We build large model aeroplanes and fixed-wing drones, and want an electric drive to replace their 40 cc petrol engines.
We need a finned outrunner brushless motor that drives the propeller directly, complete with its firewall mount.

1. Speed constant 160 rpm/V, from a 12-cell lithium pack: 44.4 V nominal, 50.4 V full. It must stand 8,060 rpm unloaded and run in either direction.
2. Torque 3 N m lasting at 50 A, and 5.4 N m for short climbs at 90 A, which is about 4 kW of input.
3. It carries 14 kg of static propeller thrust, pulling forward.
4. The firewall is flat and closed. It takes four M4 bolts on a 65 mm square (92 mm circle), driven from the front. Nothing may stand behind the mounting face.
5. Our propeller adapters centre on a 10 mm pilot and use either four M4 screws on a 23 mm circle or four M3 screws on a 20 mm circle.
6. Under the cowl there is room for a 95 mm diameter body, 115 mm over the mount, and 80 mm from firewall to foremost point.
7. Mass with mount, leads and plugs: 1.0 kg at most.
8. The outside controller is sensorless, rated 120 A. The three leads end in male 6 mm bullet plugs that reach at least 90 mm beyond the body. A tug on a lead must not reach the windings.
9. It flies in dry weather, in air up to 40 °C, and has to cool itself.
10. A field mechanic must be able to take the rotor off for cleaning with hand tools, without unsoldering anything.
11. We need 1,200 a year. The maker is a small motor shop with lathes, mills and a winding bench. It has no casting dies, and assembly is bench work.

**Design reasoning**

**What the numbers ask for**

160 rpm/V fixes the torque constant: 60 / (2π × 160) = 0.060 N m/A. So 50 A gives 3.0 N m and 90 A gives 5.4 N m before losses, and the two torque ratings agree with the currents. The load cases are 5.4 N m about the axis, 140 N forward, and 8,060 rpm with no load.

The cowl allows a 95 mm body. I settle on a stator of 72 mm diameter and 24 mm length. At peak torque the shear at its surface is 5.4 / (0.036 × π × 0.072 × 0.024) = 28 kPa, and 15 kPa at the lasting torque. Outside it come a 0.5 mm air gap, 2.5 mm for magnets and glue, and a 2.5 mm can, which makes 83 mm.

**Poles, steel and copper**

I weigh two pole counts. Twelve slots and 14 poles are quicker to wind. But each pole then carries 22/14 times the flux of a 22-pole rotor, so the can's mean wall grows from 2.1 to 3.3 mm. That alone adds about 74 g (π × 82 × 1.2 × 30.5 mm³ of steel), and the stator's yoke grows too. I take 24 slots and 22 poles. The price is frequency: 11 × 8,060 / 60 = 1.48 kHz. That calls for thin sheet, so the core is 120 stamped laminations of 0.2 mm electrical steel, bonded by their own varnish. At 144,000 sheets a year a progressive die is justified.

I estimate 0.175 mWb in a tooth. A tooth 4 mm wide, with 23.4 mm of steel between the varnish, then runs at 0.175 / (4 × 23.4) × 1,000 = 1.9 T, and the 2.4 mm yoke, which takes half, at 1.6 T. Both are well used, with little left over.

Each of six coil groups covers four neighbouring teeth with five turns a tooth, less half a turn to bring the end out at the front: 19.5 turns. Opposite groups are in parallel and the phases are in star. The mean line voltage is 0.955 × 1.732 × 19.5 × 0.958 × 11 × 0.175 mWb = 0.0595 V s/rad, which is 160 rpm/V. The flux is my estimate, so the first motor has to confirm it.

One stiff wire would be hard to lay through a narrow slot mouth, so I use seven enamelled 0.5 mm strands in hand. Loose, they bundle to 1.65 mm and pass the coated mouth of 1.7 mm. A path has 1.37 mm² of copper. At 50 A each of the two paths carries 25 A, or 18 A/mm². That is only acceptable with air blown through the winding, so cooling shapes everything else.

**The bell**

The can has to be steel because it closes the magnetic circuit. A bell in one piece of steel would avoid a joint, but a cap of about 55 g in aluminium becomes 160 g in steel, and that uses up the whole mass allowance. So an aluminium 6061 cap carries a mild steel can, shrunk and glued onto a 78.05 mm spigot and locked by four M2 screws. At the loose end of the tolerances the interference is only 0.001 mm, so the glue is needed. At 5.4 N m it sees about 0.1 MPa.

The 22 neodymium arcs, grade 45SH, sit inside the can, where rotation presses them onto their glue: 3.8 g × (844 rad/s)² × 37.7 mm = 102 N each. Lips on the cap space them. The can is turned from tube and has ten round fins, 0.8 mm deep. They add about 23 % to the surface they cover and still leave a 1.7 mm wall at the roots.

The cap is also the fan. Twelve blades under its ceiling throw air out through twelve vents of 15 × 6.5 mm. The blades are straight and radial because the motor must run both ways.

The propeller face is a 33 mm boss with both screw patterns, turned 32° apart so that 2.6 mm of metal stays between neighbouring holes. Propeller torque goes through these screws into the cap. The shaft provides the 10 mm pilot, standing 5 mm proud.

**Taking the thrust and letting in air**

Two shielded 12 × 24 × 6 bearings sit in a tube in the base, 37.9 mm between centres. Thrust lifts the cap against the shaft's 14 mm head, runs down the shaft to an M5 end screw and retainer, and pushes the rear bearing against a shoulder in the base. The 140 N is about a tenth of such a bearing's static rating. The end screw at 2 N m clamps retainer, inner rings, spacer, shim and cap with 2 / (0.2 × 0.005) = 2 kN, so thrust can't open the stack. The front bearing slides in its seat and a wave washer preloads it. The rear one is pressed in with retaining compound, since the aluminium seat loosens as it warms.

The base is 6061, turned and milled. Its column carries the core, glued on and located by a 3 mm pin. Air enters by 30 grille openings in the floor and ten slots in the rim, about 2,000 mm² together against 1,060 mm² of vents, so the inlets don't throttle the fan. Four windows run through the column and cool the yoke from inside.

For the mount, a 104 mm disc would be simplest to cut, but at 5 mm thick, with the same holes, it weighs about 108 g and closes the windows in the column's foot. A four-armed cross weighs about 36 g and leaves their outer part open. With 35 N on each arm and a 26 mm lever, the section through the screw hole sees no more than 21 MPa. Its 5 mm thickness comes from the end screw, whose head stops 0.75 mm short of the firewall.

**Leads**

The strands run on from the coils to the plugs, so no lead has a joint inside the motor. Two groups make one lead of 14 strands. A resin wedge, cast on the three leads, sits in a rubber grommet in a notch of the rim that narrows outward. The wedge is 17.4 mm wide and the notch closes to about 16.7 mm at the leads' height, so a pull should end in the base. A screwed steel clamp shuts the notch. The six front ends meet in a soldered ferrule, capped and laced to the end turns, about 1 mm clear of the rotor.

**Building it and opening it again**

The stator is wound, varnished and potted on the bench, then lowered onto the base, where the grommet drops into its notch. Bearings, spacer and washer follow. The bell is balanced with putty in two planes and lowered in a fixture, because the magnets pull hard. Retainer, end screw, cross and plugs finish it.

For cleaning, the mechanic takes the motor off the firewall and undoes one screw through the cross's 20 mm hole. The 15.6 mm retainer comes out the same way and the bell draws off forward. A collar keeps the spacer in line for the shaft's return.

The magnets resist this. Their pull can't pass their whole field energy per length: 1.35² / (2 × 4π × 10⁻⁷) = 725 kPa, times 22 × 8.5 × 2.5 mm², makes 340 N. That is too much to let go of safely by hand, so a jack comes in the box with each motor. It is a steel bar of 104 × 20 × 10 mm, held behind the cross by two M4 × 12 screws through opposite firewall holes, with an M10 × 55 screw in its middle. Turned with a spanner, this screw passes through the rear bearing, presses on the shaft's end and lifts the bell some 35 mm. The magnets are 24 mm long, so they then stand 11 mm clear of the core and the bell comes away by hand. To go back, the bell is set on the run-out screw and let down by turning it, with fingers off the rim. Each of the two arms carries 170 N meanwhile, which makes about 100 MPa, under half of what the alloy yields at. The jack stays on the ground, so it is no part of the model or of the mass.

**Check against the request**

1. Speed constant: 160 rpm/V calculated, to be tested. Speed: at 8,060 rpm rotation puts less than 20 MPa of hoop stress into the can, which yields at 235. The shrink fit adds its own, most when the cap is hot, so the sum of both has to be worked out before this counts as met. Both directions: met, by swapping two leads.
2. Torque: the constant gives 3 and 5.4 N m with nothing to spare. Iron drag, warm magnets and, at 90 A, saturation take some off, so both fall short at these currents; how far is to be tested with the constant. That can't rise at 160 rpm/V, so the buyer must be asked about more current or less torque. This stays open.
3. Thrust of 14 kg: met in the cross (21 MPa, where the alloy yields at about 240), the clamped stack (140 N against 2 kN) and the rear bearing (a tenth of its rating).
4. Firewall: met. A 7 mm bolt head clears the body by 1 mm, and nothing passes the rear face.
5. Adapters: met, both patterns.
6. Size: met. The body is 83 mm, or about 91 mm if the grommet's end is counted; 104 mm over the mount; 72.7 mm high.
7. Mass: about 0.9 kg by adding up the pieces (510 fixed, 345 turning, 42 mount), inside 1.0 kg. It is some 6 % over the 845 g I set myself. To be weighed.
8. Leads: reach met at about 102 mm. The tug is held by shape, but the wedge overlaps the notch by only 0.35 mm a side, in soft rubber. How far it gives before the tails pull tight has to be worked out, and the wedge widened if that is too far; its strength is to be tested.
9. Cooling: to be tested. Cold, the winding makes 50² × 0.020 = 50 W at 50 A and 160 W at 90 A, and more when hot. This is the weakest point: the copper is worked hard and the winding lies open to dust so that air can reach it. The iron's loss comes on top. Temperatures in 40 °C air must be calculated before release; if the winding passes 180 °C or the magnets 150 °C, the motor needs more copper or more air.
10. Rotor removal: four firewall bolts, one end screw and the jack's two screws, and nothing to unsolder. Whether a mechanic can manage the magnets' pull with the jack, without the shop's fixture, is to be tested. A bell that snaps back can crush fingers against the base, so no motor is released until the jack is proved to draw the bell off and let it back slowly against the magnets' full pull.
11. Volume: the processes suit 1,200 a year, with one stamping die and one small rubber mould. That is about five motors a working day, and whether the winding bench keeps up is to be tested.

design.py (build123d, millimetres) builds the pieces and their assembly, and ends with product, the parts list, where each made piece names the folder of its shop programs. Its other words: bodies: what moves as one, the first standing still; joins: how the copies of a body hold; joints: a tree, each at 0 in the pose drawn; flexible: thin and springy; cables: drawn only; order: each copy with the way it comes from, and how far; show: about six seconds of the product at work; stands: false if it is held, hung or bolted down; mounted: what a wall, door or bench holds; in_place: wound, tied or threaded where it sits; carries: the load of its use; yearly: how many are made in a year; spec: the ratings, loads, sizes and flows of such a product; turn: leaves its place by turning; drives: what moves each axis; tools: tool points with their payload; tolerances: datums, sizes and fits that matter, by piece. Part 1 of 2:

FILE: design.py
"""Outrunner brushless motor 7224, 160 rpm/V, 24 slots and 22 poles, on its cross mount."""

import math

from build123d import *


BODY_D = 83
LEAD_IN = 0.5  # chamfer of seats and spigots
EDGE = 0.3  # broken edges
SLOT_EDGE = 0.2  # chamfer round the vents and slots of both rims

# Cross mount
CROSS_T = 5
ARMS = 4
FIREWALL_PCD, FIREWALL_HOLE, FIREWALL_SINK = 92, 4.2, 4.5  # four M4 bolts on a 65 mm square
ARM_TIP_R, ARM_TAPER = 6, 8.5
ARM_ROOT_R = 8
CROSS_CHAMFER = 0.6
CROSS_BORE = 20  # room for the retainer; its edge shuts in the rear bearing's outer ring
MOUNT_PCD, MOUNT_M, MOUNT_HOLE, MOUNT_SINK = 40, 4, 4.5, 9.4  # ISO 10642 M4 into the base
MOUNT_SCREW_L = 12

# Base, from its rear face
BASE_H = 18
RIM_FOOT_D, RIM_FOOT_Z, RIM_BAND = 78, 8, 2
RIM_BORE, FLOOR_Z = 76.4, 9
BASE_SLOTS, BASE_SLOT_L, BASE_SLOT_H, BASE_SLOT_Z, BASE_SLOT_ANGLE = 12, 15.6, 5, 12, 15
GRILLE_HOLES, GRILLE_RIB, GRILLE_D, GRILLE_CORNER = 36, 1.2, 76, 1.7
GRILLE_ROOT_D = 56
COLUMN_D, COLUMN_H, PEDESTAL_H = 50, 44, 6
SEAT_D, SEAT_Z = 47.95, 19.5  # the core is glued on here
WINDOW_R, WINDOW_W, WINDOW_STEP_Z = 18.25, 8.5, 12.5  # air ways through the column
WINDOW_FRONT_ARC, WINDOW_REAR_ARC = 54, 36
TUBE_BORE = 21
MOUNT_THREAD, MOUNT_DRILLED = 8.5, 10.5
LEAD_ANGLE, PAD_ARC, PAD_R, TROUGH_END_R = 120, 60, 35.4, 5  # at the leads the rim is thicker, and rim and floor have no openings
GATE_W, GATE_R, GATE_FLARE, GATE_TOP = 16, 40.5, 20, 15.4  # the leads drop into this notch, which narrows outward

# Bearings 6901 and what lies between them
BEARING_BORE, BEARING_D, BEARING_W = 12, 24, 6
INNER_RING_D, OUTER_RING_BORE, SHIELD_BORE, SHIELD_SUNK = 15.8, 20.2, 16, 0.3
REAR_SEAT_D, REAR_SEAT_DEPTH = 23.99, 6.1  # the middle of M7, with retaining compound for 180 C; the front seat is H6 and slides
WAVE_D, WAVE_BORE, WAVE_T, WAVE_H = 23.6, 20.2, 0.3, 1.2
WAVE_PRESS = 0.3  # drawn so far into the front bearing, which it preloads; its free height is 1.9
FRONT_SEAT_DEPTH = BEARING_W + WAVE_H
SPACER_D, SPACER_BORE, SPACER_L = 15, 12.1, COLUMN_H - BEARING_W - REAR_SEAT_DEPTH
COLLAR_D, COLLAR_L, COLLAR_DROP = 20, 2, 3  # keeps the spacer in line while the shaft is out
SHIM_D, SHIM_T = 18, 0.2  # DIN 988; its thickness sets the running gap
RETAINER_D, RETAINER_T, RETAINER_HOLE = 15.6, 1.6, 5.3
RETAINER_PILOT_D, RETAINER_PILOT_H = 11.9, 0.8
END_M, END_SCREW_L = 5, 10  # tightened to 2 N m, which clamps inner rings, spacer and cap with 2 kN

# Core: the strip comes with 0.005 of bonding varnish, counted in its thickness. The sheets are stacked on a mandrel
# whose key lies in their notch, and baked under pressure into one block
STATOR_D, STACK_H, CORE_BORE = 72, 24, 48
SHEET_T = 0.2
SHEETS = round(STACK_H / SHEET_T)
TEETH, TOOTH_W = 24, 4
SLOT_FLOOR_R, SHOE_R, SLOT_MOUTH, SLOT_CORNER = 26.4, 34.8, 2, 0.4
COAT_T, COAT_BORE = 0.15, 51.4
PIN_D, PIN_L, PIN_NOTCH_D = 3, 12, 3.1

# Winding: seven parallel strands of 0.5, wound on the teeth. Loose, they make a bundle of 1.65, which passes the coated mouth of 1.7 and
# spreads in the slot. A slot of 31 mm2 takes 70 strands: 44 % copper, 54 % with the enamel. 20 milliohms between two plugs
STRAND_D = 0.55  # over the enamel
WIRE_D = 1.3
TURNS, TURN_PITCH, FIRST_TURN_R = 5, 1.65, 27.3
LEG_Y = TOOTH_W / 2 + COAT_T + WIRE_D / 2 + 0.02
GROUPS = 6
GROUP_TEETH = TEETH // GROUPS
LINK_DROP, LINK_BEND = 4.2, 2  # from tooth to tooth, behind the end turns
FRONT_TAIL, REAR_TAIL = 3, 3

# Can, from its rear edge
RUNNING_GAP = 0.5
CAN_L, CAN_BORE = 30.5, 78
FINS, FIN_PITCH, FIN_DEPTH, FIN_ROOT_R, FIRST_FIN_Z = 10, 2.6, 0.8, 0.6, 0.5
FIN_FLANK = 2 * math.atan(2 * FIN_DEPTH / FIN_PITCH)  # where the arcs of tip and root meet
FIN_TIP_R = FIN_PITCH / 2 / math.sin(FIN_FLANK) - FIN_ROOT_R
CAN_SCREWS, CAN_SCREW_ANGLE, CAN_SCREW_DROP = 4, 75, 2.4
CAN_SCREW_M, CAN_SCREW_L, CAN_SCREW_HEAD, CAN_SCREW_KEY = 2, 5, 3.8, 1.3
CAN_SCREW_HOLE, CAN_SCREW_SINK = 2.2, 4.1

# Magnets, north and south in turn
POLES, MAGNET_W, MAGNET_BORE, GLUE_LINE = 22, 8.5, 73, 0.05

# Balancing putty, in two planes, to G2.5: under the cap's ceiling, and between the magnets' rear ends
PUTTY_D, PUTTY_T = 6, 1.2
REAR_PUTTY_W, REAR_PUTTY_T, REAR_PUTTY_L = 1.8, 2, 10

# Cap, from the seam with the can
CAP_BAND = 1.2
CAP_RIM_D, CAP_RIM_Z = 77.4, 9
CAP_TOP_D, CAP_TOP_Z, CAP_RISE = 76, 9.5, 0.5
BOSS_D, BOSS_Z, BOSS_FILLET = 33, 13.7, 1.5
VENTS, VENT_L, VENT_H, VENT_Z = 12, 15, 6.5, 5.1
ADAPTER_HOLES = [(4, 23, 58), (3, 20, 0)]  # propeller adapter: thread, circle and angle of four holes each
SPIGOT_D, SPIGOT_L, CAP_BORE = 78.05, 5.5, 73  # the can is shrunk on
LIP_D, LIP_H, NOTCH_W = 77.9, 6, 8.6  # lips that lead the can on and space the magnets
BLADE_T, BLADE_Z, CEILING_Z, BLADE_ROOT_D, BLADE_CORNER = 2, 6, 8.4, 32, 2.2
NOSE_D, HUB_BORE = 16, 12

# Shaft, from its rear end
PILOT_D, PILOT_L, PILOT_BORE, PILOT_FILLET = 10, 5.2, 6, 0.5
HEAD_D = 14
HEAD_T, HEAD_SUNK, HEAD_RECESS_D = 2, 0.2, 14.2  # the head lies below the propeller seat
JOURNAL_D, HUB_SEAT_D, SHAFT_SHORT = 11.99, 12.04, 1.6
RELIEF_D, RELIEF_W = 11.6, 1
PILOT_BORE_L, END_DRILL, END_THREAD = 40, 4.2, 11

# Star point and lacing
BUNDLE_R, BUNDLE_D, BUNDLE_ARC = 30.6, 4.6, 135  # the strands lie parallel
KNOT_ANGLE, SLEEVE_GAP, SLEEVE_ARC, SLEEVE_T = -60, 4, 40, 0.3
STAR_SPLICE_D, STAR_SPLICE_BORE, STAR_SPLICE_L = 4.9, 4.5, 12  # DIN 46228-1, 10 mm2, for 42 stripped strands of 8.2 mm2
STAR_END_D, STAR_END_ARC = 4.4, 23.5
STAR_SPLICE_ARC = math.degrees(STAR_SPLICE_L / BUNDLE_R)
SLEEVE_D = STAR_SPLICE_D + 2 * SLEEVE_T
THIN_BUNDLE_D, THIN_BUNDLE_ARC = 3.2, 155
CORD_D = 0.9
HITCHES = (22.5, 52.5, 82.5, 112.5)  # degrees from the knot to the teeth whose end turns the cord passes under
SLEEVE_TIE_ANGLE, BUNDLE_TIE_ANGLES = -82.5, (97.5, 142.5, 172.5, 202.5)

# Leads: the windings' own strands run on to the plugs without a joint, each tail in its sleeve and each pair in a wider one
TAIL_D, TAIL_BORE = 2.3, 1.8
LANES = (29.4, 31.8)  # the radii at which the long tails lie on the rear end turns
DIP_RADII, DIP_ARC, DIP_H = (28.2, 29.3), 9, 11.5  # their bend from the coil into the lane
LANE_START, LANE_END = 26, 45  # degrees after the coil, and before the leads
TAIL_BENDS = [((26.5, 18), (28.5, -1.5)), ((26.5, 8.5), (28, -4.5)), ((29.3, 28), (30.2, 8)),  # each group's way on to its lead: radius, degrees before the leads
              ((32.5, 29), (32.1, 12.5)), ((32, 25), (31.6, 13)), ((29, 25), (29.7, 8.5))]
PHASE_PLACES = (1, -1, 0)  # of U, V and W, side by side
TAIL_TIE_ANGLES, DOUBLE_TIE_ANGLES = (7.5, 217.5), (52.5, 172.5)
LEAD_D, LEAD_PITCH, LEAD_H = 3.4, 4.8, 12.2
GROMMET_WALL, POTTING_L, POTTING_H = 1.3, 4, 5  # a wedge of resin on the strands, wider than the notch's mouth
GROMMET_R, GROMMET_L, GROMMET_HOLE, GROMMET_CORNER = 35, 10, 3.1, 0.5
GROMMET_SQUEEZE, GROMMET_CLAMPED = 0.1, 0.15  # at each side; at top and bottom
CLAMP_T, CLAMP_W, CLAMP_PLAY, CLAMP_CORNER = 2, 31, 0.2, 1
CLAMP_SCREW_R, CLAMP_SCREW_ANGLE, CLAMP_THREAD, CLAMP_DRILLED = 38.3, 19, 3.9, 4.7
PLUG_D, PLUG_PIN_L, PLUG_CUP_L, PLUG_CUP_BORE = 6, 11, 8, 4.5
PLUG_SLEEVE_L, PLUG_SLEEVE_T, PLUG_R, PLUG_PITCH = 16, 0.4, 125, 11

# Heights over the firewall
BASE_Z = CROSS_T
CORE_Z = BASE_Z + SEAT_Z
CAN_Z = BASE_Z + BASE_H + RUNNING_GAP
CAP_Z = CAN_Z + CAN_L
REAR_BEARING_Z = BASE_Z + REAR_SEAT_DEPTH - BEARING_W
FRONT_BEARING_Z = BASE_Z + COLUMN_H - BEARING_W
SHAFT_Z = REAR_BEARING_Z + SHAFT_SHORT
NOSE_L = CAP_Z - (BASE_Z + COLUMN_H + SHIM_T)
RECESS_Z = BOSS_Z - HEAD_SUNK - HEAD_T
HEAD_Z = CAP_Z + RECESS_Z - SHAFT_Z
HUB_SEAT_Z = CAP_Z - NOSE_L + 1 - SHAFT_Z
SHAFT_L = HEAD_Z + HEAD_T + PILOT_L
FRONT_CROWN_Z = CORE_Z + STACK_H + COAT_T + LEG_Y
REAR_CROWN_Z = CORE_Z - COAT_T - math.hypot(LEG_Y, TURN_PITCH / 2)
BUNDLE_Z = FRONT_CROWN_Z + (WIRE_D + BUNDLE_D) / 2
SLEEVE_Z = FRONT_CROWN_Z + (WIRE_D + SLEEVE_D) / 2
THIN_BUNDLE_Z = FRONT_CROWN_Z + (WIRE_D + THIN_BUNDLE_D) / 2
LANE_Z = REAR_CROWN_Z - (WIRE_D + TAIL_D) / 2
LEAD_Z = BASE_Z + LEAD_H
ROTOR_ANGLE = 28.5
CORE_ANGLE, WINDING_ANGLE = 7.5, 82.5

COARSE = {2: 0.4, 3: 0.5, 4: 0.7, 5: 0.8}  # ISO metric pitches
UP = (Align.CENTER, Align.CENTER, Align.MIN)
DOWN = (Align.CENTER, Align.CENTER, Align.MAX)


def polar(radius, angle, z=0):
    return Vector(radius * math.cos(math.radians(angle)), radius * math.sin(math.radians(angle)), z)


def radial(radius, angle, z):
    """A plane that looks outward from the axis, with its x level."""
    return Plane(polar(radius, angle, z), x_dir=polar(1, angle + 90), z_dir=polar(1, angle))


def around(count, first=0):
    return [first + 360 * k / count for k in range(count)]


def clear_of_leads(count):
    """The angles of a ring of openings in the base, less those at the leads."""
    return [angle for angle in around(count, BASE_SLOT_ANGLE) if abs(angle - LEAD_ANGLE) > PAD_ARC / 2]


def gate_half(radius):
    """Half the width of the leads' notch, so far out from the axis."""
    return GATE_W / 2 + (GATE_R - radius) * math.tan(math.radians(GATE_FLARE))


def corner(sketch, x, y):
    return sketch.vertices().sort_by_distance((x, y, 0))[0]


def slot_mouths(part, z, height):
    """The outer edges of the slots in a tapered rim."""
    rim = part.faces().filter_by(GeomType.CONE).filter_by_position(Axis.Z, z - height / 2, z + height / 2).sort_by(SortBy.AREA)[-1]
    return [edge for edge in rim.edges() if edge.geom_type != GeomType.LINE and abs(edge.center().Z - z) < height / 2 + 0.01]


def sector(count, rib, inner_d, outer_d, radius, inset=0):
    """The room between two of so many radial ribs, about the x axis."""
    half = 180 / count
    apex = Vector((rib / 2 + inset) / math.sin(math.radians(half)), 0)
    with BuildSketch() as room:
        Polygon(apex, apex + polar(BODY_D, -half), apex + polar(BODY_D, half), align=None)
        Circle(outer_d / 2 - inset, mode=Mode.INTERSECT)
        Circle(inner_d / 2 + inset, mode=Mode.SUBTRACT)
        if radius > inset:
            fillet([v for v in room.vertices() if abs(v.Y) > 0.01], radius - inset)
    return room.sketch


def grille_opening(inset=0):
    return sector(GRILLE_HOLES, GRILLE_RIB, GRILLE_ROOT_D, GRILLE_D, GRILLE_CORNER, inset)


def blade_pocket(inset=0):
    return sector(VENTS, BLADE_T, BLADE_ROOT_D, CAP_BORE, BLADE_CORNER, inset)


def cross_outline():
    reach, taper = FIREWALL_PCD / 2, math.radians(ARM_TAPER)
    tip = Vector(reach, 0) + polar(ARM_TIP_R, 90 - ARM_TAPER)
    root = (tip.Y + tip.X * math.tan(taper)) / (1 + math.tan(taper))
    with BuildSketch() as outline:
        with BuildLine():
            for angle in around(ARMS, 45):
                a, b, c, d, e = (Vector(p).rotate(Axis.Z, angle) for p in [(root, -root), (tip.X, -tip.Y), (reach + ARM_TIP_R, 0), tip, (root, root)])
                Line(a, b)
                ThreePointArc(b, c, d)
                Line(d, e)
        make_face()
        fillet(outline.vertices().sort_by_distance((0, 0, 0))[:ARMS], ARM_ROOT_R)
    return outline.sketch


def make_cross():
    with BuildPart() as cross:
        extrude(cross_outline(), amount=CROSS_T)
        chamfer(cross.edges().group_by(Axis.Z)[-1], CROSS_CHAMFER)
        with Locations((0, 0, CROSS_T)):
            Hole(CROSS_BORE / 2)
            with PolarLocations(FIREWALL_PCD / 2, ARMS, 45):
                CounterSinkHole(FIREWALL_HOLE / 2, FIREWALL_SINK / 2, counter_sink_angle=90)
        with Locations(Plane.XY.rotated((180, 0, 0))):
            with PolarLocations(MOUNT_PCD / 2, ARMS, 45):
                CounterSinkHole(MOUNT_HOLE / 2, MOUNT_SINK / 2, counter_sink_angle=90)
    return cross.part


def column_windows(arc):
    with BuildSketch() as windows:
        for angle in around(ARMS, 45):
            SlotArc(Edge.make_circle(WINDOW_R, start_angle=angle - arc / 2, end_angle=angle + arc / 2), WINDOW_W)
    return windows.sketch


def make_base():
    r, seat, bore, rear = BODY_D / 2, SEAT_D / 2, BEARING_D / 2, REAR_SEAT_D / 2
    with BuildPart() as base:
        with BuildSketch(Plane.XZ) as section:
            Polygon((rear, 0), (COLUMN_D / 2, 0), (COLUMN_D / 2, PEDESTAL_H), (RIM_FOOT_D / 2, RIM_FOOT_Z), (r, BASE_H - RIM_BAND), (r, BASE_H),
                    (PAD_R, BASE_H), (PAD_R, FLOOR_Z), (COLUMN_D / 2, FLOOR_Z), (COLUMN_D / 2, SEAT_Z), (seat, SEAT_Z), (seat, COLUMN_H),
                    (bore, COLUMN_H), (bore, COLUMN_H - FRONT_SEAT_DEPTH), (TUBE_BORE / 2, COLUMN_H - FRONT_SEAT_DEPTH),
                    (TUBE_BORE / 2, REAR_SEAT_DEPTH), (rear, REAR_SEAT_DEPTH), align=None)
            chamfer([corner(section, *p) for p in [(rear, 0), (COLUMN_D / 2, 0), (seat, COLUMN_H), (bore, COLUMN_H)]], LEAD_IN)
            chamfer(corner(section, r, BASE_H), EDGE)
        revolve(axis=Axis.Z)
        with BuildSketch(*[radial(RIM_BORE / 2 - 2, angle, BASE_SLOT_Z) for angle in clear_of_leads(BASE_SLOTS)]):
            SlotOverall(BASE_SLOT_L, BASE_SLOT_H)
        extrude(amount=8, mode=Mode.SUBTRACT)
        chamfer(slot_mouths(base, BASE_SLOT_Z, BASE_SLOT_H), SLOT_EDGE)
        with BuildSketch(Plane.XY.offset(FLOOR_Z).rotated((0, 0, LEAD_ANGLE))):
            trough = RIM_BORE / 2 - TROUGH_END_R
            SlotArc(Edge.make_circle(trough, start_angle=PAD_ARC / 2, end_angle=360 - PAD_ARC / 2), 2 * TROUGH_END_R)
            Polygon(*[(x, side * gate_half(x)) for x, side in ((BUNDLE_R, -1), (r + 1, -1), (r + 1, 1), (BUNDLE_R, 1))], align=None)
        extrude(amount=BASE_H, mode=Mode.SUBTRACT)
        with Locations(Location(polar(PAD_R, LEAD_ANGLE, GATE_TOP), (0, 0, LEAD_ANGLE))):
            Box(BODY_D - 2 * PAD_R + 2, CLAMP_W + 2 * CLAMP_PLAY, BASE_H, align=UP, mode=Mode.SUBTRACT)
        with Locations(*[polar(CLAMP_SCREW_R, LEAD_ANGLE + side * CLAMP_SCREW_ANGLE, GATE_TOP) for side in (-1, 1)]):
            Cylinder(CAN_SCREW_M / 2, CLAMP_THREAD, align=DOWN, mode=Mode.SUBTRACT)
            Cylinder((CAN_SCREW_M - COARSE[CAN_SCREW_M]) / 2, CLAMP_DRILLED, align=DOWN, mode=Mode.SUBTRACT)
        opening = grille_opening()
        with BuildSketch():
            with Locations(*[Rot(0, 0, angle) for angle in clear_of_leads(GRILLE_HOLES)]):
                add(opening)
        extrude(amount=FLOOR_Z, mode=Mode.SUBTRACT)
        extrude(column_windows(WINDOW_REAR_ARC), amount=WINDOW_STEP_Z, dir=(0, 0, 1), mode=Mode.SUBTRACT)
        extrude(Pos(0, 0, WINDOW_STEP_Z) * column_windows(WINDOW_FRONT_ARC), amount=COLUMN_H, dir=(0, 0, 1), mode=Mode.SUBTRACT)
        with Locations(polar(CORE_BORE / 2, CORE_ANGLE, COLUMN_H)):
            Cylinder(PIN_NOTCH_D / 2, PIN_L, align=DOWN, mode=Mode.SUBTRACT)
        with PolarLocations(MOUNT_PCD / 2, ARMS):
            Cylinder(MOUNT_M / 2, MOUNT_THREAD, align=UP, mode=Mode.SUBTRACT)
            Cylinder((MOUNT_M - COARSE[MOUNT_M]) / 2, MOUNT_DRILLED, align=UP, mode=Mode.SUBTRACT)
    return base.part


def slot_corners(inset=0):
    """One slot about the x axis, as (x, y, corner radius), drawn in by the thickness of a coat."""
    half = math.pi / TEETH
    flank, shoe, floor, mouth = TOOTH_W / 2 + inset, SHOE_R - inset, SLOT_FLOOR_R + inset, SLOT_MOUTH / 2 - inset
    side = [(floor, floor * math.tan(half) - flank / math.cos(half), SLOT_CORNER - inset),
            (shoe * math.cos(half) + flank * math.sin(half), shoe * math.sin(half) - flank * math.cos(half), SLOT_CORNER - inset),
            (shoe + 0.3, mouth, SLOT_CORNER / 2 + inset), (STATOR_D / 2 + 0.6, mouth, SLOT_CORNER / 2)]
    return [(x, -y, r) for x, y, r in side] + side[::-1]


def toothed_disc(bore, inset=0):
    with BuildSketch() as slot:
        Polygon(*[(x, y) for x, y, _ in slot_corners(inset)], align=None)
        for x, y, radius in slot_corners(inset):
            fillet(corner(slot, x, y), radius)
    with BuildSketch() as disc:
        Circle(STATOR_D / 2)
        Circle(bore / 2, mode=Mode.SUBTRACT)
        with PolarLocations(0, TEETH, 180 / TEETH):
            add(slot.sketch, mode=Mode.SUBTRACT)
    return disc.sketch


def make_lamination():
    with BuildPart() as lamination:
        extrude(toothed_disc(CORE_BORE), amount=SHEET_T)
        with Locations((CORE_BORE / 2, 0)):
            Hole(PIN_NOTCH_D / 2)
    return lamination.part


def make_slot_insulation():
    with BuildPart() as coat:
        extrude(Pos(0, 0, -COAT_T) * toothed_disc(COAT_BORE, COAT_T), amount=STACK_H + 2 * COAT_T)
        extrude(toothed_disc(CORE_BORE), amount=STACK_H, mode=Mode.SUBTRACT)
    return coat.part


def coil_legs(sense):
    """Tooth and place of each run through a slot, in the wire's order. The sense changes from tooth to tooth; the last run ends at the front."""
    legs = []
    for tooth in range(GROUP_TEETH):
        way = -1 if tooth % 2 else 1
        for turn in range(TURNS)[::way]:
            for side in (sense * way, -sense * way):
                legs.append((tooth, Vector(FIRST_TURN_R + turn * TURN_PITCH, side * LEG_Y).rotate(Axis.Z, tooth * 360 / TEETH)))
    return legs[:-1]


def coil_path(sense):
    """The wire's centre line, as straights (two points) and bends (three)."""
    legs, z = coil_legs(sense), Vector(0, 0, 1)
    at, path = legs[0][1] - z * (COAT_T + REAR_TAIL), []
    for k, ((tooth, a), (next_tooth, b)) in enumerate(zip(legs, legs[1:])):
        out, level = (-z, -z * COAT_T) if k % 2 else (z, z * (STACK_H + COAT_T))
        if tooth == next_tooth:
            path += [(at, a + level), (a + level, (a + b) / 2 + level + out * (b - a).length / 2, b + level)]
        else:
            level, over, down = level + out * (LINK_DROP - LINK_BEND), (b - a).normalized() * LINK_BEND, out * LINK_BEND
            c, d = a + level + over, b + level - over
            path += [(at, a + level), (a + level, c + (down - over) / math.sqrt(2), c + down), (c + down, d + down), (d + down, d + (down + over) / math.sqrt(2), b + level)]
        at = b + level
    return path + [(at, legs[-1][1] + z * (STACK_H + COAT_T + FRONT_TAIL))]


def coil_group(sense):
    path = coil_path(sense)
    with BuildPart() as coil:
        with BuildLine():
            for points in path:
                Line(*points) if len(points) == 2 else ThreePointArc(*points)
        with BuildSketch(Plane(path[0][0])):
            Circle(WIRE_D / 2)
        sweep()
    return coil.part


def make_forward_winding():
    return coil_group(1)


def make_reverse_winding():
    return coil_group(-1)


def fin_arcs(offset=0):
    """Three points (r, z) of each arc from the can's rear edge to the root of the last groove, and the same for a tool that stands off by offset."""
    tip_r, root_r, arcs = FIN_TIP_R + offset, FIN_ROOT_R - offset, []
    for fin in range(FINS):
        z = FIRST_FIN_Z + fin * FIN_PITCH
        start = -FIN_FLANK if fin else -math.asin(FIRST_FIN_Z / FIN_TIP_R)
        end = FIN_FLANK if fin < FINS - 1 else math.pi / 2
        arcs.append([(BODY_D / 2 - FIN_TIP_R + tip_r * math.cos(a), z + tip_r * math.sin(a)) for a in (start, 0, FIN_FLANK)])
        arcs.append([(BODY_D / 2 - FIN_DEPTH + FIN_ROOT_R - root_r * math.cos(a), z + FIN_PITCH / 2 + root_r * math.sin(a)) for a in (-FIN_FLANK, 0, end)])
    return arcs


def make_rotor_can():
    arcs, r, bore = fin_arcs(), BODY_D / 2, CAN_BORE / 2
    with BuildPart() as can:
        with BuildSketch(Plane.XZ) as section:
            with BuildLine():
                for points in arcs:
                    ThreePointArc(*points)
                Polyline(arcs[-1][-1], (r, arcs[-1][-1][1]), (r, CAN_L), (bore, CAN_L), (bore, 0), arcs[0][0])
            make_face()
            chamfer([corner(section, bore, 0), corner(section, bore, CAN_L)], EDGE)
            chamfer(corner(section, r, CAN_L), EDGE / 2)
        revolve(axis=Axis.Z)
        with Locations(*[radial(r, angle, CAN_L - CAN_SCREW_DROP) for angle in around(CAN_SCREWS, CAN_SCREW_ANGLE)]):
            CounterSinkHole(CAN_SCREW_HOLE / 2, CAN_SCREW_SINK / 2, depth=4, counter_sink_angle=90)
    return can.part


def make_rotor_cap():
    r, spigot, boss, recess, hub, tips = BODY_D / 2, SPIGOT_D / 2, BOSS_D / 2, HEAD_RECESS_D / 2, HUB_BORE / 2, -SPIGOT_L - LIP_H
    with BuildPart() as cap:
        with BuildSketch(Plane.XZ) as section:
            Polygon((hub, -NOSE_L), (NOSE_D / 2, -NOSE_L), (NOSE_D / 2, BLADE_Z), (CAP_BORE / 2, BLADE_Z), (CAP_BORE / 2, tips), (LIP_D / 2, tips),
                    (LIP_D / 2, -SPIGOT_L), (spigot, LEAD_IN - SPIGOT_L), (spigot, 0), (r, 0), (r, CAP_BAND), (CAP_RIM_D / 2, CAP_RIM_Z), (CAP_TOP_D / 2, CAP_TOP_Z),
                    (boss, CAP_TOP_Z + CAP_RISE), (boss, BOSS_Z), (recess, BOSS_Z), (recess, RECESS_Z), (hub, RECESS_Z), align=None)
            fillet(corner(section, boss, CAP_TOP_Z + CAP_RISE), BOSS_FILLET)
            chamfer(corner(section, LIP_D / 2, tips), LEAD_IN)
            chamfer([corner(section, hub, RECESS_Z), corner(section, hub, -NOSE_L)], EDGE)
            chamfer([corner(section, boss, BOSS_Z), corner(section, recess, BOSS_Z), corner(section, r, 0)], EDGE / 2)
        revolve(axis=Axis.Z)
        pocket = blade_pocket()
        with BuildSketch(Plane.XY.offset(BLADE_Z)):
            with PolarLocations(0, VENTS):
                add(pocket)
        extrude(amount=CEILING_Z - BLADE_Z, mode=Mode.SUBTRACT)
        with BuildSketch(*[radial(CAP_BORE / 2 - 2, angle, VENT_Z) for angle in around(VENTS)]):
            SlotOverall(VENT_L, VENT_H)
        extrude(amount=8, mode=Mode.SUBTRACT)
        chamfer(slot_mouths(cap, VENT_Z, VENT_H), SLOT_EDGE)
        with BuildSketch(Plane.XY.offset(tips)):
            with PolarLocations(MAGNET_BORE / 2, POLES):
                Rectangle(NOTCH_W, NOTCH_W)
        extrude(amount=LIP_H, mode=Mode.SUBTRACT)
        for thread, circle, angle in ADAPTER_HOLES:
            with PolarLocations(circle / 2, 4, angle):
                Cylinder(thread / 2, BOSS_Z, align=UP, mode=Mode.SUBTRACT)
        with Locations(*[radial(spigot, angle, -CAN_SCREW_DROP) for angle in around(CAN_SCREWS, CAN_SCREW_ANGLE)]):
            Hole(CAN_SCREW_M / 2, 4)
    return cap.part


def make_shaft():
    journal, seat, top = JOURNAL_D / 2, HUB_SEAT_D / 2, HEAD_Z + HEAD_T
    bore_z, point = SHAFT_L - PILOT_BORE_L, (PILOT_BORE - END_DRILL) / 2 / math.tan(math.radians(70))
    with BuildPart() as shaft:
        with BuildSketch(Plane.XZ) as section:
            Polygon((END_M / 2, 0), (journal, 0), (journal, HUB_SEAT_Z), (seat, HUB_SEAT_Z + LEAD_IN), (seat, HEAD_Z - RELIEF_W), (RELIEF_D / 2, HEAD_Z - RELIEF_W),
                    (RELIEF_D / 2, HEAD_Z), (HEAD_D / 2, HEAD_Z), (HEAD_D / 2, top), (PILOT_D / 2, top), (PILOT_D / 2, SHAFT_L), (PILOT_BORE / 2, SHAFT_L),
                    (PILOT_BORE / 2, bore_z), (END_DRILL / 2, bore_z - point), (END_DRILL / 2, END_THREAD), (END_M / 2, END_THREAD), align=None)
            chamfer(corner(section, journal, 0), LEAD_IN)
            fillet(corner(section, PILOT_D / 2, top), PILOT_FILLET)
            chamfer([corner(section, PILOT_D / 2, SHAFT_L), corner(section, PILOT_BORE / 2, SHAFT_L), corner(section, HEAD_D / 2, HEAD_Z)], EDGE)
        revolve(axis=Axis.Z)
    return shaft.part


def ring(outside, bore, height, edge=0):
    with BuildPart() as part:
        Cylinder(outside / 2, height, align=UP)
        Hole(bore / 2)
        if edge:
            chamfer(part.edges().filter_by(GeomType.CIRCLE), edge)
    return part.part


def make_bearing_spacer():
    with BuildPart() as spacer:
        add(ring(SPACER_D, SPACER_BORE, SPACER_L, EDGE))
        with Locations((0, 0, SPACER_L - COLLAR_DROP - COLLAR_L)):
            add(ring(COLLAR_D, SPACER_BORE + 2 * LEAD_IN, COLLAR_L, EDGE))
    return spacer.part


def make_retainer():
    with BuildPart() as retainer:
        Cylinder(RETAINER_D / 2, RETAINER_T, align=DOWN)
        Cylinder(RETAINER_PILOT_D / 2, RETAINER_PILOT_H, align=UP)
        levels = retainer.edges().filter_by(GeomType.CIRCLE).group_by(Axis.Z)
        chamfer(levels[0] + levels[-1], EDGE)
        Hole(RETAINER_HOLE / 2)
    return retainer.part


def lead_wedge(wall, length, height):
    """A block along z that tapers like the leads' notch, and stays so far inside it."""
    taper = min(length, GATE_R - GROMMET_R)
    side = [(gate_half(GROMMET_R + min(z, taper)) - wall, z) for z in sorted({0, taper, length})]
    with BuildPart() as wedge:
        with BuildSketch(Plane.XZ):
            Polygon(*side, *[(-x, z) for x, z in side[::-1]], align=None)
        extrude(amount=height / 2, both=True)
        fillet([edge for edge in wedge.edges() if abs((edge % 0.5).Z) > 0.5], GROMMET_CORNER)
    return wedge.part


def make_grommet():
    with BuildPart() as grommet:
        add(lead_wedge(-GROMMET_SQUEEZE, GROMMET_L, GATE_TOP - FLOOR_Z + 2 * GROMMET_CLAMPED))
        add(lead_wedge(GROMMET_WALL, POTTING_L, POTTING_H), mode=Mode.SUBTRACT)
        with GridLocations(LEAD_PITCH, 0, 3, 1):
            Hole(GROMMET_HOLE / 2)
    return grommet.part


def make_lead_potting():
    with BuildPart() as potting:
        add(lead_wedge(GROMMET_WALL, POTTING_L, POTTING_H))
        with BuildSketch():
            with GridLocations(LEAD_PITCH, 0, 3, 1):
                SlotOverall(2 * TAIL_D, TAIL_D, rotation=90)
        extrude(amount=POTTING_L / 2, mode=Mode.SUBTRACT)
        with Locations((0, 0, POTTING_L)):
            with GridLocations(LEAD_PITCH, 0, 3, 1):
                Hole(LEAD_D / 2, POTTING_L / 2)
    return potting.part


def clamp_outline():
    with BuildSketch() as outline:
        Circle(BODY_D / 2)
        Circle(PAD_R, mode=Mode.SUBTRACT)
        Rectangle(BODY_D, CLAMP_W, align=(Align.MIN, Align.CENTER), mode=Mode.INTERSECT)
        fillet([v for v in outline.vertices() if abs(v.Y) > 1], CLAMP_CORNER)
    return outline.sketch


def make_lead_clamp():
    with BuildPart() as clamp:
        extrude(clamp_outline(), amount=CLAMP_T)
        with Locations(*[polar(CLAMP_SCREW_R, side * CLAMP_SCREW_ANGLE, CLAMP_T) for side in (-1, 1)]):
            CounterSinkHole(CAN_SCREW_HOLE / 2, CAN_SCREW_SINK / 2, counter_sink_angle=90)
    return clamp.part


def make_magnet():
    with BuildPart() as magnet:
        with BuildSketch() as section:
            Circle(CAN_BORE / 2 - GLUE_LINE)
            Circle(MAGNET_BORE / 2, mode=Mode.SUBTRACT)
            Rectangle(CAN_BORE, MAGNET_W, align=(Align.MIN, Align.CENTER), mode=Mode.INTERSECT)
            chamfer([v for v in section.vertices() if abs(v.Y) > 1], EDGE)
        extrude(amount=STACK_H)
    return magnet.part


def make_balancing_putty():
    with BuildPart() as putty:
        Cylinder(PUTTY_D / 2, PUTTY_T, align=DOWN)
        fillet(putty.edges().sort_by(Axis.Z)[0], 1)
    return putty.part


def make_rear_putty():
    with BuildPart() as putty:
        with BuildSketch():
            Circle(CAN_BORE / 2)
            Circle(CAN_BORE / 2 - REAR_PUTTY_T, mode=Mode.SUBTRACT)
            Rectangle(CAN_BORE, REAR_PUTTY_W, align=(Align.MIN, Align.CENTER), mode=Mode.INTERSECT)
        extrude(amount=REAR_PUTTY_L)
    return putty.part


def make_bearing_outer_ring():
    with BuildPart() as outer:
        add(ring(BEARING_D, OUTER_RING_BORE, BEARING_W))
        with Locations((0, 0, SHIELD_SUNK)):
            add(ring(OUTER_RING_BORE, SHIELD_BORE, BEARING_W - 2 * SHIELD_SUNK))
        chamfer(outer.edges().filter_by(GeomType.CIRCLE).group_by(SortBy.RADIUS)[-1], EDGE)
    return outer.part


def make_bearing_inner_ring():
    return ring(INNER_RING_D, BEARING_BORE, BEARING_W)


def make_wave_washer():
    wave, rims = (WAVE_H + WAVE_PRESS - WAVE_T) / 2, []
    for d in (WAVE_BORE, WAVE_D):
        rims.append(Edge.make_spline([polar(d / 2, a, wave + wave * math.cos(math.radians(3 * a))) for a in around(36)], periodic=True))
    with BuildPart() as washer:
        extrude(Face.make_surface_from_curves(*rims), amount=WAVE_T, dir=(0, 0, 1))
    return washer.part


def make_shim():
    return ring(SHIM_D, BEARING_BORE + 0.1, SHIM_T)


def make_stator_pin():
    with BuildPart() as pin:
        Cylinder(PIN_D / 2, PIN_L, align=UP)
        chamfer(pin.edges().filter_by(GeomType.CIRCLE), EDGE)
    return pin.part


def countersunk_screw(thread, length, head, key):
    cone = (head - thread) / 2
    with BuildPart() as screw:
        Cylinder(thread / 2, length, align=DOWN)
        chamfer(screw.edges().sort_by(Axis.Z)[0], thread / 10)
        Cone(thread / 2, head / 2, cone, align=DOWN)
        with BuildSketch():
            RegularPolygon(key / 2, 6, major_radius=False)
        extrude(amount=-0.45 * thread, mode=Mode.SUBTRACT)
    return screw.part


def make_can_screw():
    return countersunk_screw(CAN_SCREW_M, CAN_SCREW_L, CAN_SCREW_HEAD, CAN_SCREW_KEY)


def make_cross_screw():
    return countersunk_screw(MOUNT_M, MOUNT_SCREW_L, 2.24 * MOUNT_M, 2.5)


def make_end_screw():
    head_d, head_h, crown_d, key = 9.5, 2.75, 3.8, 3  # ISO 7380 M5
    with BuildPart() as screw:
        with BuildSketch(Plane.XZ):
            with BuildLine():
                Polyline((crown_d / 2, head_h), (0, head_h), (0, -END_SCREW_L), (END_M / 2 - 0.5, -END_SCREW_L), (END_M / 2, 0.5 - END_SCREW_L), (END_M / 2, 0), (head_d / 2, 0), (head_d / 2, 0.4))
                RadiusArc((crown_d / 2, head_h), (head_d / 2, 0.4), 5)
            make_face()
        revolve(axis=Axis.Z)
        with BuildSketch(Plane.XY.offset(head_h)):
            RegularPolygon(key / 2, 6, major_radius=False)
        extrude(amount=-2, mode=Mode.SUBTRACT)
    return screw.part


def curved_tube(outside, bore, arc, closed=0):
    """A tube that follows the end turns, from the x axis clockwise; its last degrees may be shut."""
    with BuildPart() as tube:
        for d, angle, mode in ((outside, arc, Mode.ADD), (bore, arc - closed, Mode.SUBTRACT)):
            with BuildSketch(Plane.XZ):
                with Locations((BUNDLE_R, 0)):
                    Circle(d / 2)
            revolve(axis=Axis((0, 0, 0), (0, 0, -1)), revolution_arc=angle, mode=mode)
    return tube.part


def strands(d, drop=0):
    """The section of a bundle of strands."""
    core = (d - STRAND_D) / 2
    with BuildSketch() as section:
        with Locations((BUNDLE_R, -drop)):
            Circle(core)
            with PolarLocations(core, math.floor(2 * math.pi * core / STRAND_D), -90):
                Circle(STRAND_D / 2)
    return Plane.XZ * section.sketch


def make_star_bundle():
    thin = strands(THIN_BUNDLE_D, BUNDLE_Z - THIN_BUNDLE_Z - 0.02).rotate(Axis.Z, BUNDLE_ARC)
    with BuildPart() as bundle:
        revolve(strands(BUNDLE_D).rotate(Axis.Z, -SLEEVE_GAP), Axis.Z, SLEEVE_GAP + BUNDLE_ARC)
        revolve(thin, Axis.Z, THIN_BUNDLE_ARC)
        with BuildSketch(Plane.XZ.rotated((0, 0, -SLEEVE_GAP))):
            with Locations((BUNDLE_R, SLEEVE_Z - BUNDLE_Z)):
                Circle(STAR_END_D / 2)
        revolve(axis=Axis((0, 0, 0), (0, 0, -1)), revolution_arc=STAR_END_ARC)  # the end, stripped in the solder pot and twisted
    return bundle.part


def make_star_sleeve():
    return curved_tube(SLEEVE_D, STAR_SPLICE_D, SLEEVE_ARC, closed=2)


def make_star_splice():
    return curved_tube(STAR_SPLICE_D, STAR_SPLICE_BORE, STAR_SPLICE_ARC)


def smooth_way(points, first=None, last=None):
    """A centre line through the points, of two arcs from each to the next; it may start and end with a given heading."""
    chords = [b - a for a, b in zip(points, points[1:])]
    heading = [(a / a.dot(a) + b / b.dot(b)).normalized() for a, b in zip(chords[:1] + chords, chords + chords[-1:])]
    heading[0], heading[-1] = first or heading[0], last or heading[-1]
    with BuildLine() as way:
        for a, b, leave, arrive in zip(points, points[1:], heading, heading[1:]):
            chord, both, bent = b - a, leave + arrive, 2 * (1 - leave.dot(arrive))
            reach = chord.dot(chord) / (chord.dot(both) + math.sqrt(chord.dot(both) ** 2 + bent * chord.dot(chord)))
            middle = (a + b + (leave - arrive) * reach) / 2
            TangentArc(a, middle, tangent=leave)
            TangentArc(b, middle, tangent=-arrive)
    return way.wire()


def swept(way, outside, bore=0):
    """A cord or sleeve on a centre line."""
    with BuildPart() as cord:
        with BuildSketch(Plane(way @ 0, z_dir=way % 0)):
            Circle(outside / 2)
            if bore:
                Circle(bore / 2, mode=Mode.SUBTRACT)
        sweep(path=way)
    return cord.part


def on_bundle(along, round_, off):
    """A point by the bundle: degrees along it, degrees round it from outward to up, and the distance from its middle."""
    return polar(BUNDLE_R + off * math.cos(math.radians(round_)), along, off * math.sin(math.radians(round_)))


def by_turn(turn, along, round_):
    """The same for a cord that lies against the crown of an end turn."""
    return on_bundle(along, round_, (WIRE_D + CORD_D) / 2 + 0.08) + polar(FIRST_TURN_R + turn * TURN_PITCH - BUNDLE_R, along, -(BUNDLE_D + WIRE_D) / 2)


def make_lacing():
    tight, wrap = (BUNDLE_D + CORD_D) / 2 + 0.04, 1.9
    over = tight + CORD_D + 0.1
    way = [(-wrap - 0.2, -15, tight + 0.4), *[(wrap * (k / 6 - 1), 30 + 60 * k, tight) for k in range(18)]]  # three turns
    way += [(4.3, 25, tight + 0.3), (2.6, 52, over), (-1.5, 50, over), (-3, 32, over), (-1.5, 14, over), (2, 8, over + 0.2), (5.5, 8, over + 0.2), (9, 25, tight + 0.1)]  # the knot
    points = [on_bundle(*point) for point in [*way, (15, 30, tight), (18, 42, tight), (20, 72, tight)]]
    for hitch, onward in zip(HITCHES, [*HITCHES[1:], HITCHES[-1] + 15]):
        points += [on_bundle(hitch - 1.4, 112, tight + 0.06), on_bundle(hitch - 0.9, 155, tight + 0.06), *[by_turn(0, hitch - 0.4, a) for a in (160, 215, 270)],
                   *[by_turn(TURNS - 1, hitch + 0.4, a) for a in (270, 325, 20)], on_bundle(hitch + 0.9, 25, tight), on_bundle(hitch + 1.9, 62, tight)]
        points += [on_bundle(hitch + along, 86, tight) for along in range(5, round(onward - hitch) - 4, 5)]
    return swept(smooth_way(points), CORD_D)


def tie(*laced):
    """A loop of cord drawn tight round wires and sleeves, given anticlockwise as (radius, z, diameter); its knot is left off"""
    rounds = [(Vector(r, z), (d + CORD_D) / 2 + 0.04) for r, z, d in laced]
    spans = []
    for (a, ra), (b, rb) in zip(rounds, rounds[1:] + rounds[:1]):
        out = (b - a).normalized().rotate(Axis.Z, -math.degrees(math.acos((ra - rb) / (b - a).length)))
        spans.append((a + out * ra, b + out * rb))
    with BuildLine() as loop:
        for (start, end), (onward, _) in zip(spans, spans[1:] + spans[:1]):
            Line(start, end)
            TangentArc(end, onward, tangent=end - start)
    return swept(Plane.XZ * loop.wire(), CORD_D)


def front_tie(z, d):
    return tie((FIRST_TURN_R, FRONT_CROWN_Z, WIRE_D), (FIRST_TURN_R + (TURNS - 1) * TURN_PITCH, FRONT_CROWN_Z, WIRE_D), (BUNDLE_R, z, d))


def rear_tie(lanes):
    crowns = [(FIRST_TURN_R + turn * TURN_PITCH, REAR_CROWN_Z, WIRE_D) for turn in (TURNS - 1.5, 0.5)]
    return tie(*crowns, *[(lane, LANE_Z, TAIL_D) for lane in lanes])


def make_sleeve_tie():
    return front_tie(SLEEVE_Z, SLEEVE_D)


def make_bundle_tie():
    return front_tie(THIN_BUNDLE_Z, THIN_BUNDLE_D)


def make_tail_tie():
    return rear_tie(LANES[1:])


def make_double_tail_tie():
    return rear_tie(LANES)


def wire_end(group, end):
    """The rear (0) or front (-1) end of a winding."""
    return coil_path(-1 if group % 2 else 1)[end][end].rotate(Axis.Z, GROUP_ANGLES[group]) + Vector(0, 0, CORE_Z)


def bearing_of(point, since):
    return since + (math.degrees(math.atan2(point.Y, point.X)) - since) % 360


def lead_mouth(phase):
    return polar(GROMMET_R, LEAD_ANGLE, LEAD_Z) + polar(PHASE_PLACES[phase] * LEAD_PITCH, LEAD_ANGLE + 90)


def tail_way(group):
    """From a winding's rear end into the potting. The three tails from one side pass over the three from the other, and meet them in pairs."""
    end, out, place = wire_end(group, 0), polar(1, LEAD_ANGLE), PHASE_PLACES[group % 3]
    start = bearing_of(end, LEAD_ANGLE - 180) - LEAD_ANGLE
    side, first, way = math.copysign(1, start), abs(start) - LANE_START, []
    mouth = lead_mouth(group % 3) + Vector(0, 0, side * TAIL_D / 2)
    if first > LANE_END:
        lane, steps = int(place == side), math.ceil((first - LANE_END) / 15)
        way += [(DIP_RADII[lane], abs(start) - DIP_ARC, BASE_Z + DIP_H)]
        way += [(LANES[lane], first + (LANE_END - first) * k / steps, LANE_Z) for k in range(steps + 1)]
    way += [(r, angle, mouth.Z) for r, angle in TAIL_BENDS[group]]
    bent = smooth_way([end, *[polar(r, LEAD_ANGLE + side * angle, z) for r, angle, z in way], mouth], Vector(0, 0, -1), out)
    return Wire([*bent.edges(), Edge.make_line(mouth, mouth + out * POTTING_L / 2)])


def make_tail_sleeve(group):
    return swept(tail_way(group), TAIL_D, TAIL_BORE)


def make_bullet_plug():
    with BuildPart() as plug:
        Cylinder(PLUG_D / 2, PLUG_CUP_L + PLUG_PIN_L, align=UP)
        fillet(plug.edges().sort_by(Axis.Z)[-1], 1.2)
        Cylinder(PLUG_CUP_BORE / 2, PLUG_CUP_L - 2, align=UP, mode=Mode.SUBTRACT)
        with Locations((0, 0, PLUG_CUP_L + 2)):
            Cylinder(PLUG_D / 3, PLUG_PIN_L, align=UP, mode=Mode.SUBTRACT)
            Box(PLUG_D + 1, 0.5, PLUG_PIN_L, align=UP, mode=Mode.SUBTRACT)
            Box(0.5, PLUG_D + 1, PLUG_PIN_L, align=UP, mode=Mode.SUBTRACT)
    return plug.part


def make_plug_sleeve():
    cup, lead, tail = PLUG_D / 2, LEAD_D / 2, PLUG_CUP_L - PLUG_SLEEVE_L
    inside = [(lead, tail), (lead, tail / 2), (cup, 0), (cup, PLUG_CUP_L)]
    with BuildPart() as sleeve:
        with BuildSketch(Plane.XZ):
            Polygon(*[(r + PLUG_SLEEVE_T, z) for r, z in inside], *inside[::-1], align=None)
        revolve(axis=Axis.Z)
    return sleeve.part


def on_rotor(z, angle=0):
    return Location((0, 0, z), (0, 0, ROTOR_ANGLE + angle))

GROUP_ANGLES = around(GROUPS, WINDING_ANGLE)
GROMMET_AT = radial(GROMMET_R, LEAD_ANGLE, LEAD_Z).location
PLUGS_AT = [radial(PLUG_R, LEAD_ANGLE, PLUG_D / 2 + PLUG_SLEEVE_T).location * Pos(k * PLUG_PITCH, 0) for k in PHASE_PLACES]
CAN_SCREW_ANGLES = around(CAN_SCREWS, ROTOR_ANGLE + CAN_SCREW_ANGLE)
CAN_SCREW_SUNK = (CAN_SCREW_SINK - CAN_SCREW_HEAD) / 2
CLAMP_Z = BASE_Z + GATE_TOP
CLAMP_SCREW_ANGLES = (LEAD_ANGLE - CLAMP_SCREW_ANGLE, LEAD_ANGLE + CLAMP_SCREW_ANGLE)
SLEEVE_AT = Location((0, 0, SLEEVE_Z), (0, 0, KNOT_ANGLE - SLEEVE_GAP))

if __name__ == "__main__":
    lamination, magnet, forward, reverse = make_lamination(), make_magnet(), make_forward_winding(), make_reverse_winding()
    outer_ring, inner_ring, can_screw, cross_screw = make_bearing_outer_ring(), make_bearing_inner_ring(), make_can_screw(), make_cross_screw()
    plug, plug_sleeve, bundle_tie, tail_tie, double_tie = make_bullet_plug(), make_plug_sleeve(), make_bundle_tie(), make_tail_tie(), make_double_tail_tie()
    assembly = Compound(children=[
        Location((0, 0, 0), (0, 0, 45)) * make_cross(),  # Cross mount-1
        *[Location(polar(MOUNT_PCD / 2, a, MOUNT_SINK / 2 - 1.12 * MOUNT_M), (180, 0, 0)) * cross_screw for a in around(ARMS)],  # Cross screw, thread lock
        Location((0, 0, BASE_Z)) * make_base(),  # Base-1
        *[Location((0, 0, CORE_Z + k * SHEET_T), (0, 0, CORE_ANGLE)) * lamination for k in range(SHEETS)],  # Stator lamination
        Location((0, 0, CORE_Z), (0, 0, CORE_ANGLE)) * make_slot_insulation(),  # Slot insulation-1
        Location(polar(CORE_BORE / 2, CORE_ANGLE, BASE_Z + COLUMN_H - PIN_L)) * make_stator_pin(),  # Stator pin-1
        *[Location((0, 0, CORE_Z), (0, 0, a)) * forward for a in GROUP_ANGLES[0::2]],  # Forward winding
        *[Location((0, 0, CORE_Z), (0, 0, a)) * reverse for a in GROUP_ANGLES[1::2]],  # Reverse winding
        Location((0, 0, BUNDLE_Z), (0, 0, KNOT_ANGLE)) * make_star_bundle(),  # Star bundle-1
        SLEEVE_AT * make_star_sleeve(),  # Star sleeve-1
        SLEEVE_AT * Rot(0, 0, STAR_SPLICE_ARC - STAR_END_ARC) * make_star_splice(),  # Star splice-1
        Location((0, 0, BUNDLE_Z), (0, 0, KNOT_ANGLE)) * make_lacing(),  # Lacing cord-1
        Rot(0, 0, SLEEVE_TIE_ANGLE) * make_sleeve_tie(),  # Sleeve tie-1
        *[Rot(0, 0, a) * bundle_tie for a in BUNDLE_TIE_ANGLES],  # Bundle tie
        Location() * make_tail_sleeve(0),  # Tail sleeve U1-1
        Location() * make_tail_sleeve(1),  # Tail sleeve V1-1
        Location() * make_tail_sleeve(2),  # Tail sleeve W1-1
        Location() * make_tail_sleeve(3),  # Tail sleeve U2-1
        Location() * make_tail_sleeve(4),  # Tail sleeve V2-1
        Location() * make_tail_sleeve(5),  # Tail sleeve W2-1
        *[Rot(0, 0, a) * tail_tie for a in TAIL_TIE_ANGLES],  # Tail tie
        *[Rot(0, 0, a) * double_tie for a in DOUBLE_TIE_ANGLES],  # Double tail tie
        GROMMET_AT * make_lead_potting(),  # Lead potting-1
        GROMMET_AT * make_grommet(),  # Grommet-1
        Location((0, 0, CLAMP_Z), (0, 0, LEAD_ANGLE)) * make_lead_clamp(),  # Lead clamp-1
        *[Location(polar(CLAMP_SCREW_R, a, CLAMP_Z + CLAMP_T - CAN_SCREW_SUNK)) * can_screw for a in CLAMP_SCREW_ANGLES],  # Clamp screw, thread lock
        *[place * plug for place in PLUGS_AT],  # Bullet plug
        *[place * plug_sleeve for place in PLUGS_AT],  # Plug sleeve
        *[Location((0, 0, z)) * outer_ring for z in (REAR_BEARING_Z, FRONT_BEARING_Z)],  # Bearing outer ring
        *[Location((0, 0, z)) * inner_ring for z in (REAR_BEARING_Z, FRONT_BEARING_Z)],  # Bearing inner ring
        Location((0, 0, FRONT_BEARING_Z - WAVE_H)) * make_wave_washer(),  # Wave washer-1
        Location((0, 0, REAR_BEARING_Z + BEARING_W)) * make_bearing_spacer(),  # Bearing spacer-1
        Location((0, 0, FRONT_BEARING_Z + BEARING_W)) * make_shim(),  # Shim-1
        Location((0, 0, REAR_BEARING_Z)) * make_retainer(),  # Retainer-1
        Location((0, 0, REAR_BEARING_Z - RETAINER_T), (180, 0, 0)) * make_end_screw(),  # End screw, thread lock-1
        on_rotor(SHAFT_Z) * make_shaft(),  # Shaft-1
        on_rotor(CAP_Z) * make_rotor_cap(),  # Rotor cap-1
        on_rotor(CAN_Z) * make_rotor_can(),  # Rotor can-1
        *[radial(BODY_D / 2 - CAN_SCREW_SUNK, a, CAP_Z - CAN_SCREW_DROP).location * can_screw for a in CAN_SCREW_ANGLES],  # Can screw, thread lock
        *[on_rotor(CORE_Z, a) * magnet for a in around(POLES)[0::2]],  # North magnet
        *[on_rotor(CORE_Z, a) * magnet for a in around(POLES)[1::2]],  # South magnet
        Location(polar(BUNDLE_R, ROTOR_ANGLE + 90, CAP_Z + CEILING_Z)) * make_balancing_putty(),  # Balancing putty-1
        on_rotor(CORE_Z, 180 / POLES) * make_rear_putty(),  # Rear balancing putty-1
    ])


def copies(name, count):
    return [f"{name}-{k + 1}" for k in range(count)]


def made(folder, material, finish):
    return {"folder": folder, "material": material, "finish": finish}


def bought(name, material, finish, grams):
    return {"bought": name, "material": material, "finish": finish, "grams": grams}


def thread(male, d, start, end):
    return {"male": male, "d": d, "pitch": COARSE[d], "from": list(start), "to": list(end)}


def toleranced(datums, *features):
    return {"general": "ISO 2768-mK", "datums": [[r, 0, z] for r, z in datums], "features": list(features)}


def fit(d, z, size, **more):
    return {"at": [d / 2, 0, z], "size": size, **more}


def shoulder(beyond_d, z, within=0.05):
    """The ring face just outside a diameter."""
    return {"at": [beyond_d / 2 + 0.7, 0, z], "place": within}


def cable(d, finish, way):
    return {"d": d, "finish": finish, "through": [["stator", list(point), list(Vector(heading).normalized())] for point, heading in way]}


def star_wire(group):
    """A front end, on its way into the bundle."""
    end = wire_end(group, -1)
    angle = bearing_of(end, 0) - 12
    return cable(WIRE_D, "copper", [(end, (0, 0, 1)), (polar(BUNDLE_R - 0.5, angle, THIN_BUNDLE_Z), polar(1, angle - 85))])


def phase_wire(group):
    """A rear end, inside its sleeve, up to where it joins the other of its phase in the lead."""
    way, out = tail_way(group), polar(1, LEAD_ANGLE)
    steps = math.ceil(way.length / 3)
    return cable(WIRE_D, "copper", [*[(way @ (k / steps), way % (k / steps)) for k in range(steps)], (lead_mouth(group % 3) + out * (POTTING_L - 1), out)])


def lead(phase):
    out, mouth, plug = polar(1, LEAD_ANGLE), lead_mouth(phase), PLUGS_AT[phase].position
    way = [mouth + out * POTTING_L / 2, mouth + out * 2 * GROMMET_L, plug - out * PLUG_SLEEVE_L, plug + out * (PLUG_CUP_L - 2)]
    return cable(LEAD_D, "black plastic", [(point, out) for point in way])


def under(angle):
    """The winding at that angle."""
    return WINDINGS[round((angle - WINDING_ANGLE) * TEETH / 360) % TEETH // GROUP_TEETH]


def put(*names, way, travel):
    return {"put": list(names), "from": list(way), "travel": travel}


LAMINATIONS = copies("Stator lamination", SHEETS)
MAGNETS = [magnet for pair in zip(copies("North magnet", POLES // 2), copies("South magnet", POLES // 2)) for magnet in pair]
WINDINGS = [winding for pair in zip(copies("Forward winding", GROUPS // 2), copies("Reverse winding", GROUPS // 2)) for winding in pair]
TAIL_SLEEVES = [f"Tail sleeve {phase}{half}" for half in (1, 2) for phase in "UVW"]
CAN_SCREW_COPIES, CROSS_SCREW_COPIES = copies("Can screw, thread lock", CAN_SCREWS), copies("Cross screw, thread lock", ARMS)
PLUGS, PLUG_SLEEVES = copies("Bullet plug", 3), copies("Plug sleeve", 3)
TIES = [  # each with its angle, and what it holds on the end turns
    ("Sleeve tie-1", SLEEVE_TIE_ANGLE, ["Star sleeve-1"]),
    *[(name, angle, ["Star bundle-1"]) for name, angle in zip(copies("Bundle tie", len(BUNDLE_TIE_ANGLES)), BUNDLE_TIE_ANGLES)],
    *zip(copies("Tail tie", 2), TAIL_TIE_ANGLES, (["Tail sleeve V2-1"], ["Tail sleeve U2-1"])),
    *zip(copies("Double tail tie", 2), DOUBLE_TIE_ANGLES, (["Tail sleeve V2-1", "Tail sleeve W2-1"], ["Tail sleeve U2-1", "Tail sleeve W1-1"])),
]
M2_SCREW = {**bought("countersunk socket screw M2x5, small head 3.8", "steel", "blackened steel", 0.13),
            "threads": [thread(True, CAN_SCREW_M, (0, 0, (CAN_SCREW_M - CAN_SCREW_HEAD) / 2), (0, 0, -CAN_SCREW_L))]}
FROM_FRONT, FROM_REAR, OUTWARD = [0, 0, 1], [0, 0, -1], list(polar(1, LEAD_ANGLE))
ANODISED, ARAMID = "#3d4147 anodised aluminium", "#d9cf7a plastic"

product = {
    "name": "Outrunner brushless motor 7224, 160 KV",
    "yearly": 1200,
    "pieces": {
        "Cross mount": made("cross_mount", "aluminium 6061-T6", ANODISED),
        "Base": {**made("base", "aluminium 6061-T6", ANODISED),
                 "threads": [thread(False, MOUNT_M, polar(MOUNT_PCD / 2, a), polar(MOUNT_PCD / 2, a, MOUNT_THREAD)) for a in around(ARMS)]
                 + [thread(False, CAN_SCREW_M, polar(CLAMP_SCREW_R, a, GATE_TOP), polar(CLAMP_SCREW_R, a, GATE_TOP - CLAMP_THREAD)) for a in CLAMP_SCREW_ANGLES]},
        "Rotor cap": made("rotor_cap", "aluminium 6061-T6", ANODISED),
        "Rotor can": made("rotor_can", "mild steel S235", "#17181b paint"),
        "Shaft": made("shaft", "stainless steel 420", "stainless steel"),
        "Bearing spacer": made("bearing_spacer", "stainless steel 303", "stainless steel"),
        "Retainer": made("retainer", "stainless steel 420", "stainless steel"),
        # Strip to EN 10303, 0.2 thick, with bonding varnish
        "Stator lamination": made("stator_lamination", "electrical steel NO20", "steel"),
        # The wire to order is 0.5, enamelled, class 200 (IEC 60317-13): limp while it is wound, and stiff once varnished
        "Forward winding": {**made("forward_winding", "copper", "copper"), "flexible": True},
        "Reverse winding": {**made("reverse_winding", "copper", "copper"), "flexible": True},
        "Grommet": made("grommet", "rubber EPDM", "black rubber"),
        "Lead clamp": made("lead_clamp", "stainless steel 304", "stainless steel"),
        "North magnet": bought("arc magnet 24 x 8.5 x 2.5, neodymium N45SH, 150 C, north inside, marked", "neodymium", "nickel", 3.8),
        "South magnet": bought("arc magnet 24 x 8.5 x 2.5, neodymium N45SH, 150 C, south inside", "neodymium", "nickel", 3.8),
        "Slot insulation": bought("epoxy resin powder, class H, fused on 0.15 thick", "epoxy resin", "#2f5d3a plastic", 4),
        "Balancing putty": bought("filled epoxy resin for balancing", "epoxy resin", "#2a5fb0 plastic", 0.1),
        "Rear balancing putty": bought("filled epoxy resin for balancing, second plane", "epoxy resin", "#2a5fb0 plastic", 0.1),
        "Bearing outer ring": {"bought": "BEARING 6901"},
        "Bearing inner ring": {"bought": "BEARING 6901"},
        "Wave washer": {**bought("wave spring washer for bearing 6901, 23.6 x 20.2 x 0.3, 25 N", "spring steel", "bright steel", 0.3), "flexible": True},
        "Shim": bought("shim ring 12 x 18 x 0.2, brass", "brass", "brass", 0.24),
        "Stator pin": {"bought": f"ISO2338 {PIN_D}x{PIN_L}"},
        "Cross screw, thread lock": {"bought": f"ISO10642 M{MOUNT_M}x{MOUNT_SCREW_L}"},
        "End screw, thread lock": {"bought": f"ISO7380 M{END_M}x{END_SCREW_L}"},
        "Can screw, thread lock": M2_SCREW,
        "Clamp screw, thread lock": M2_SCREW,
        "Star bundle": bought("enamelled copper wire 0.5, class 200, stranded", "copper", "copper", 9),
        "Star splice": bought("wire-end ferrule 10 mm2 x 12, DIN 46228-1, tinned copper", "copper", "tin", 0.3),
        "Star sleeve": bought("heat-shrink end cap 6, FEP, 200 C", "FEP", "black plastic", 0.25),
        "Lacing cord": bought("aramid lacing cord 0.9", "aramid cord", ARAMID, 0.1),
        **{name: bought(f"aramid lacing cord 0.9, cut for a {name.lower()}", "aramid cord", ARAMID, 0.03) for name in ("Sleeve tie", "Bundle tie", "Tail tie", "Double tail tie")},
        **{name: bought(f"varnished glass sleeving 1.8 x 0.25, class H, {length:.0f} long", "glass fabric", "black plastic", round(0.003 * length, 2))
           for group, name in enumerate(TAIL_SLEEVES) for length in [tail_way(group).length]},
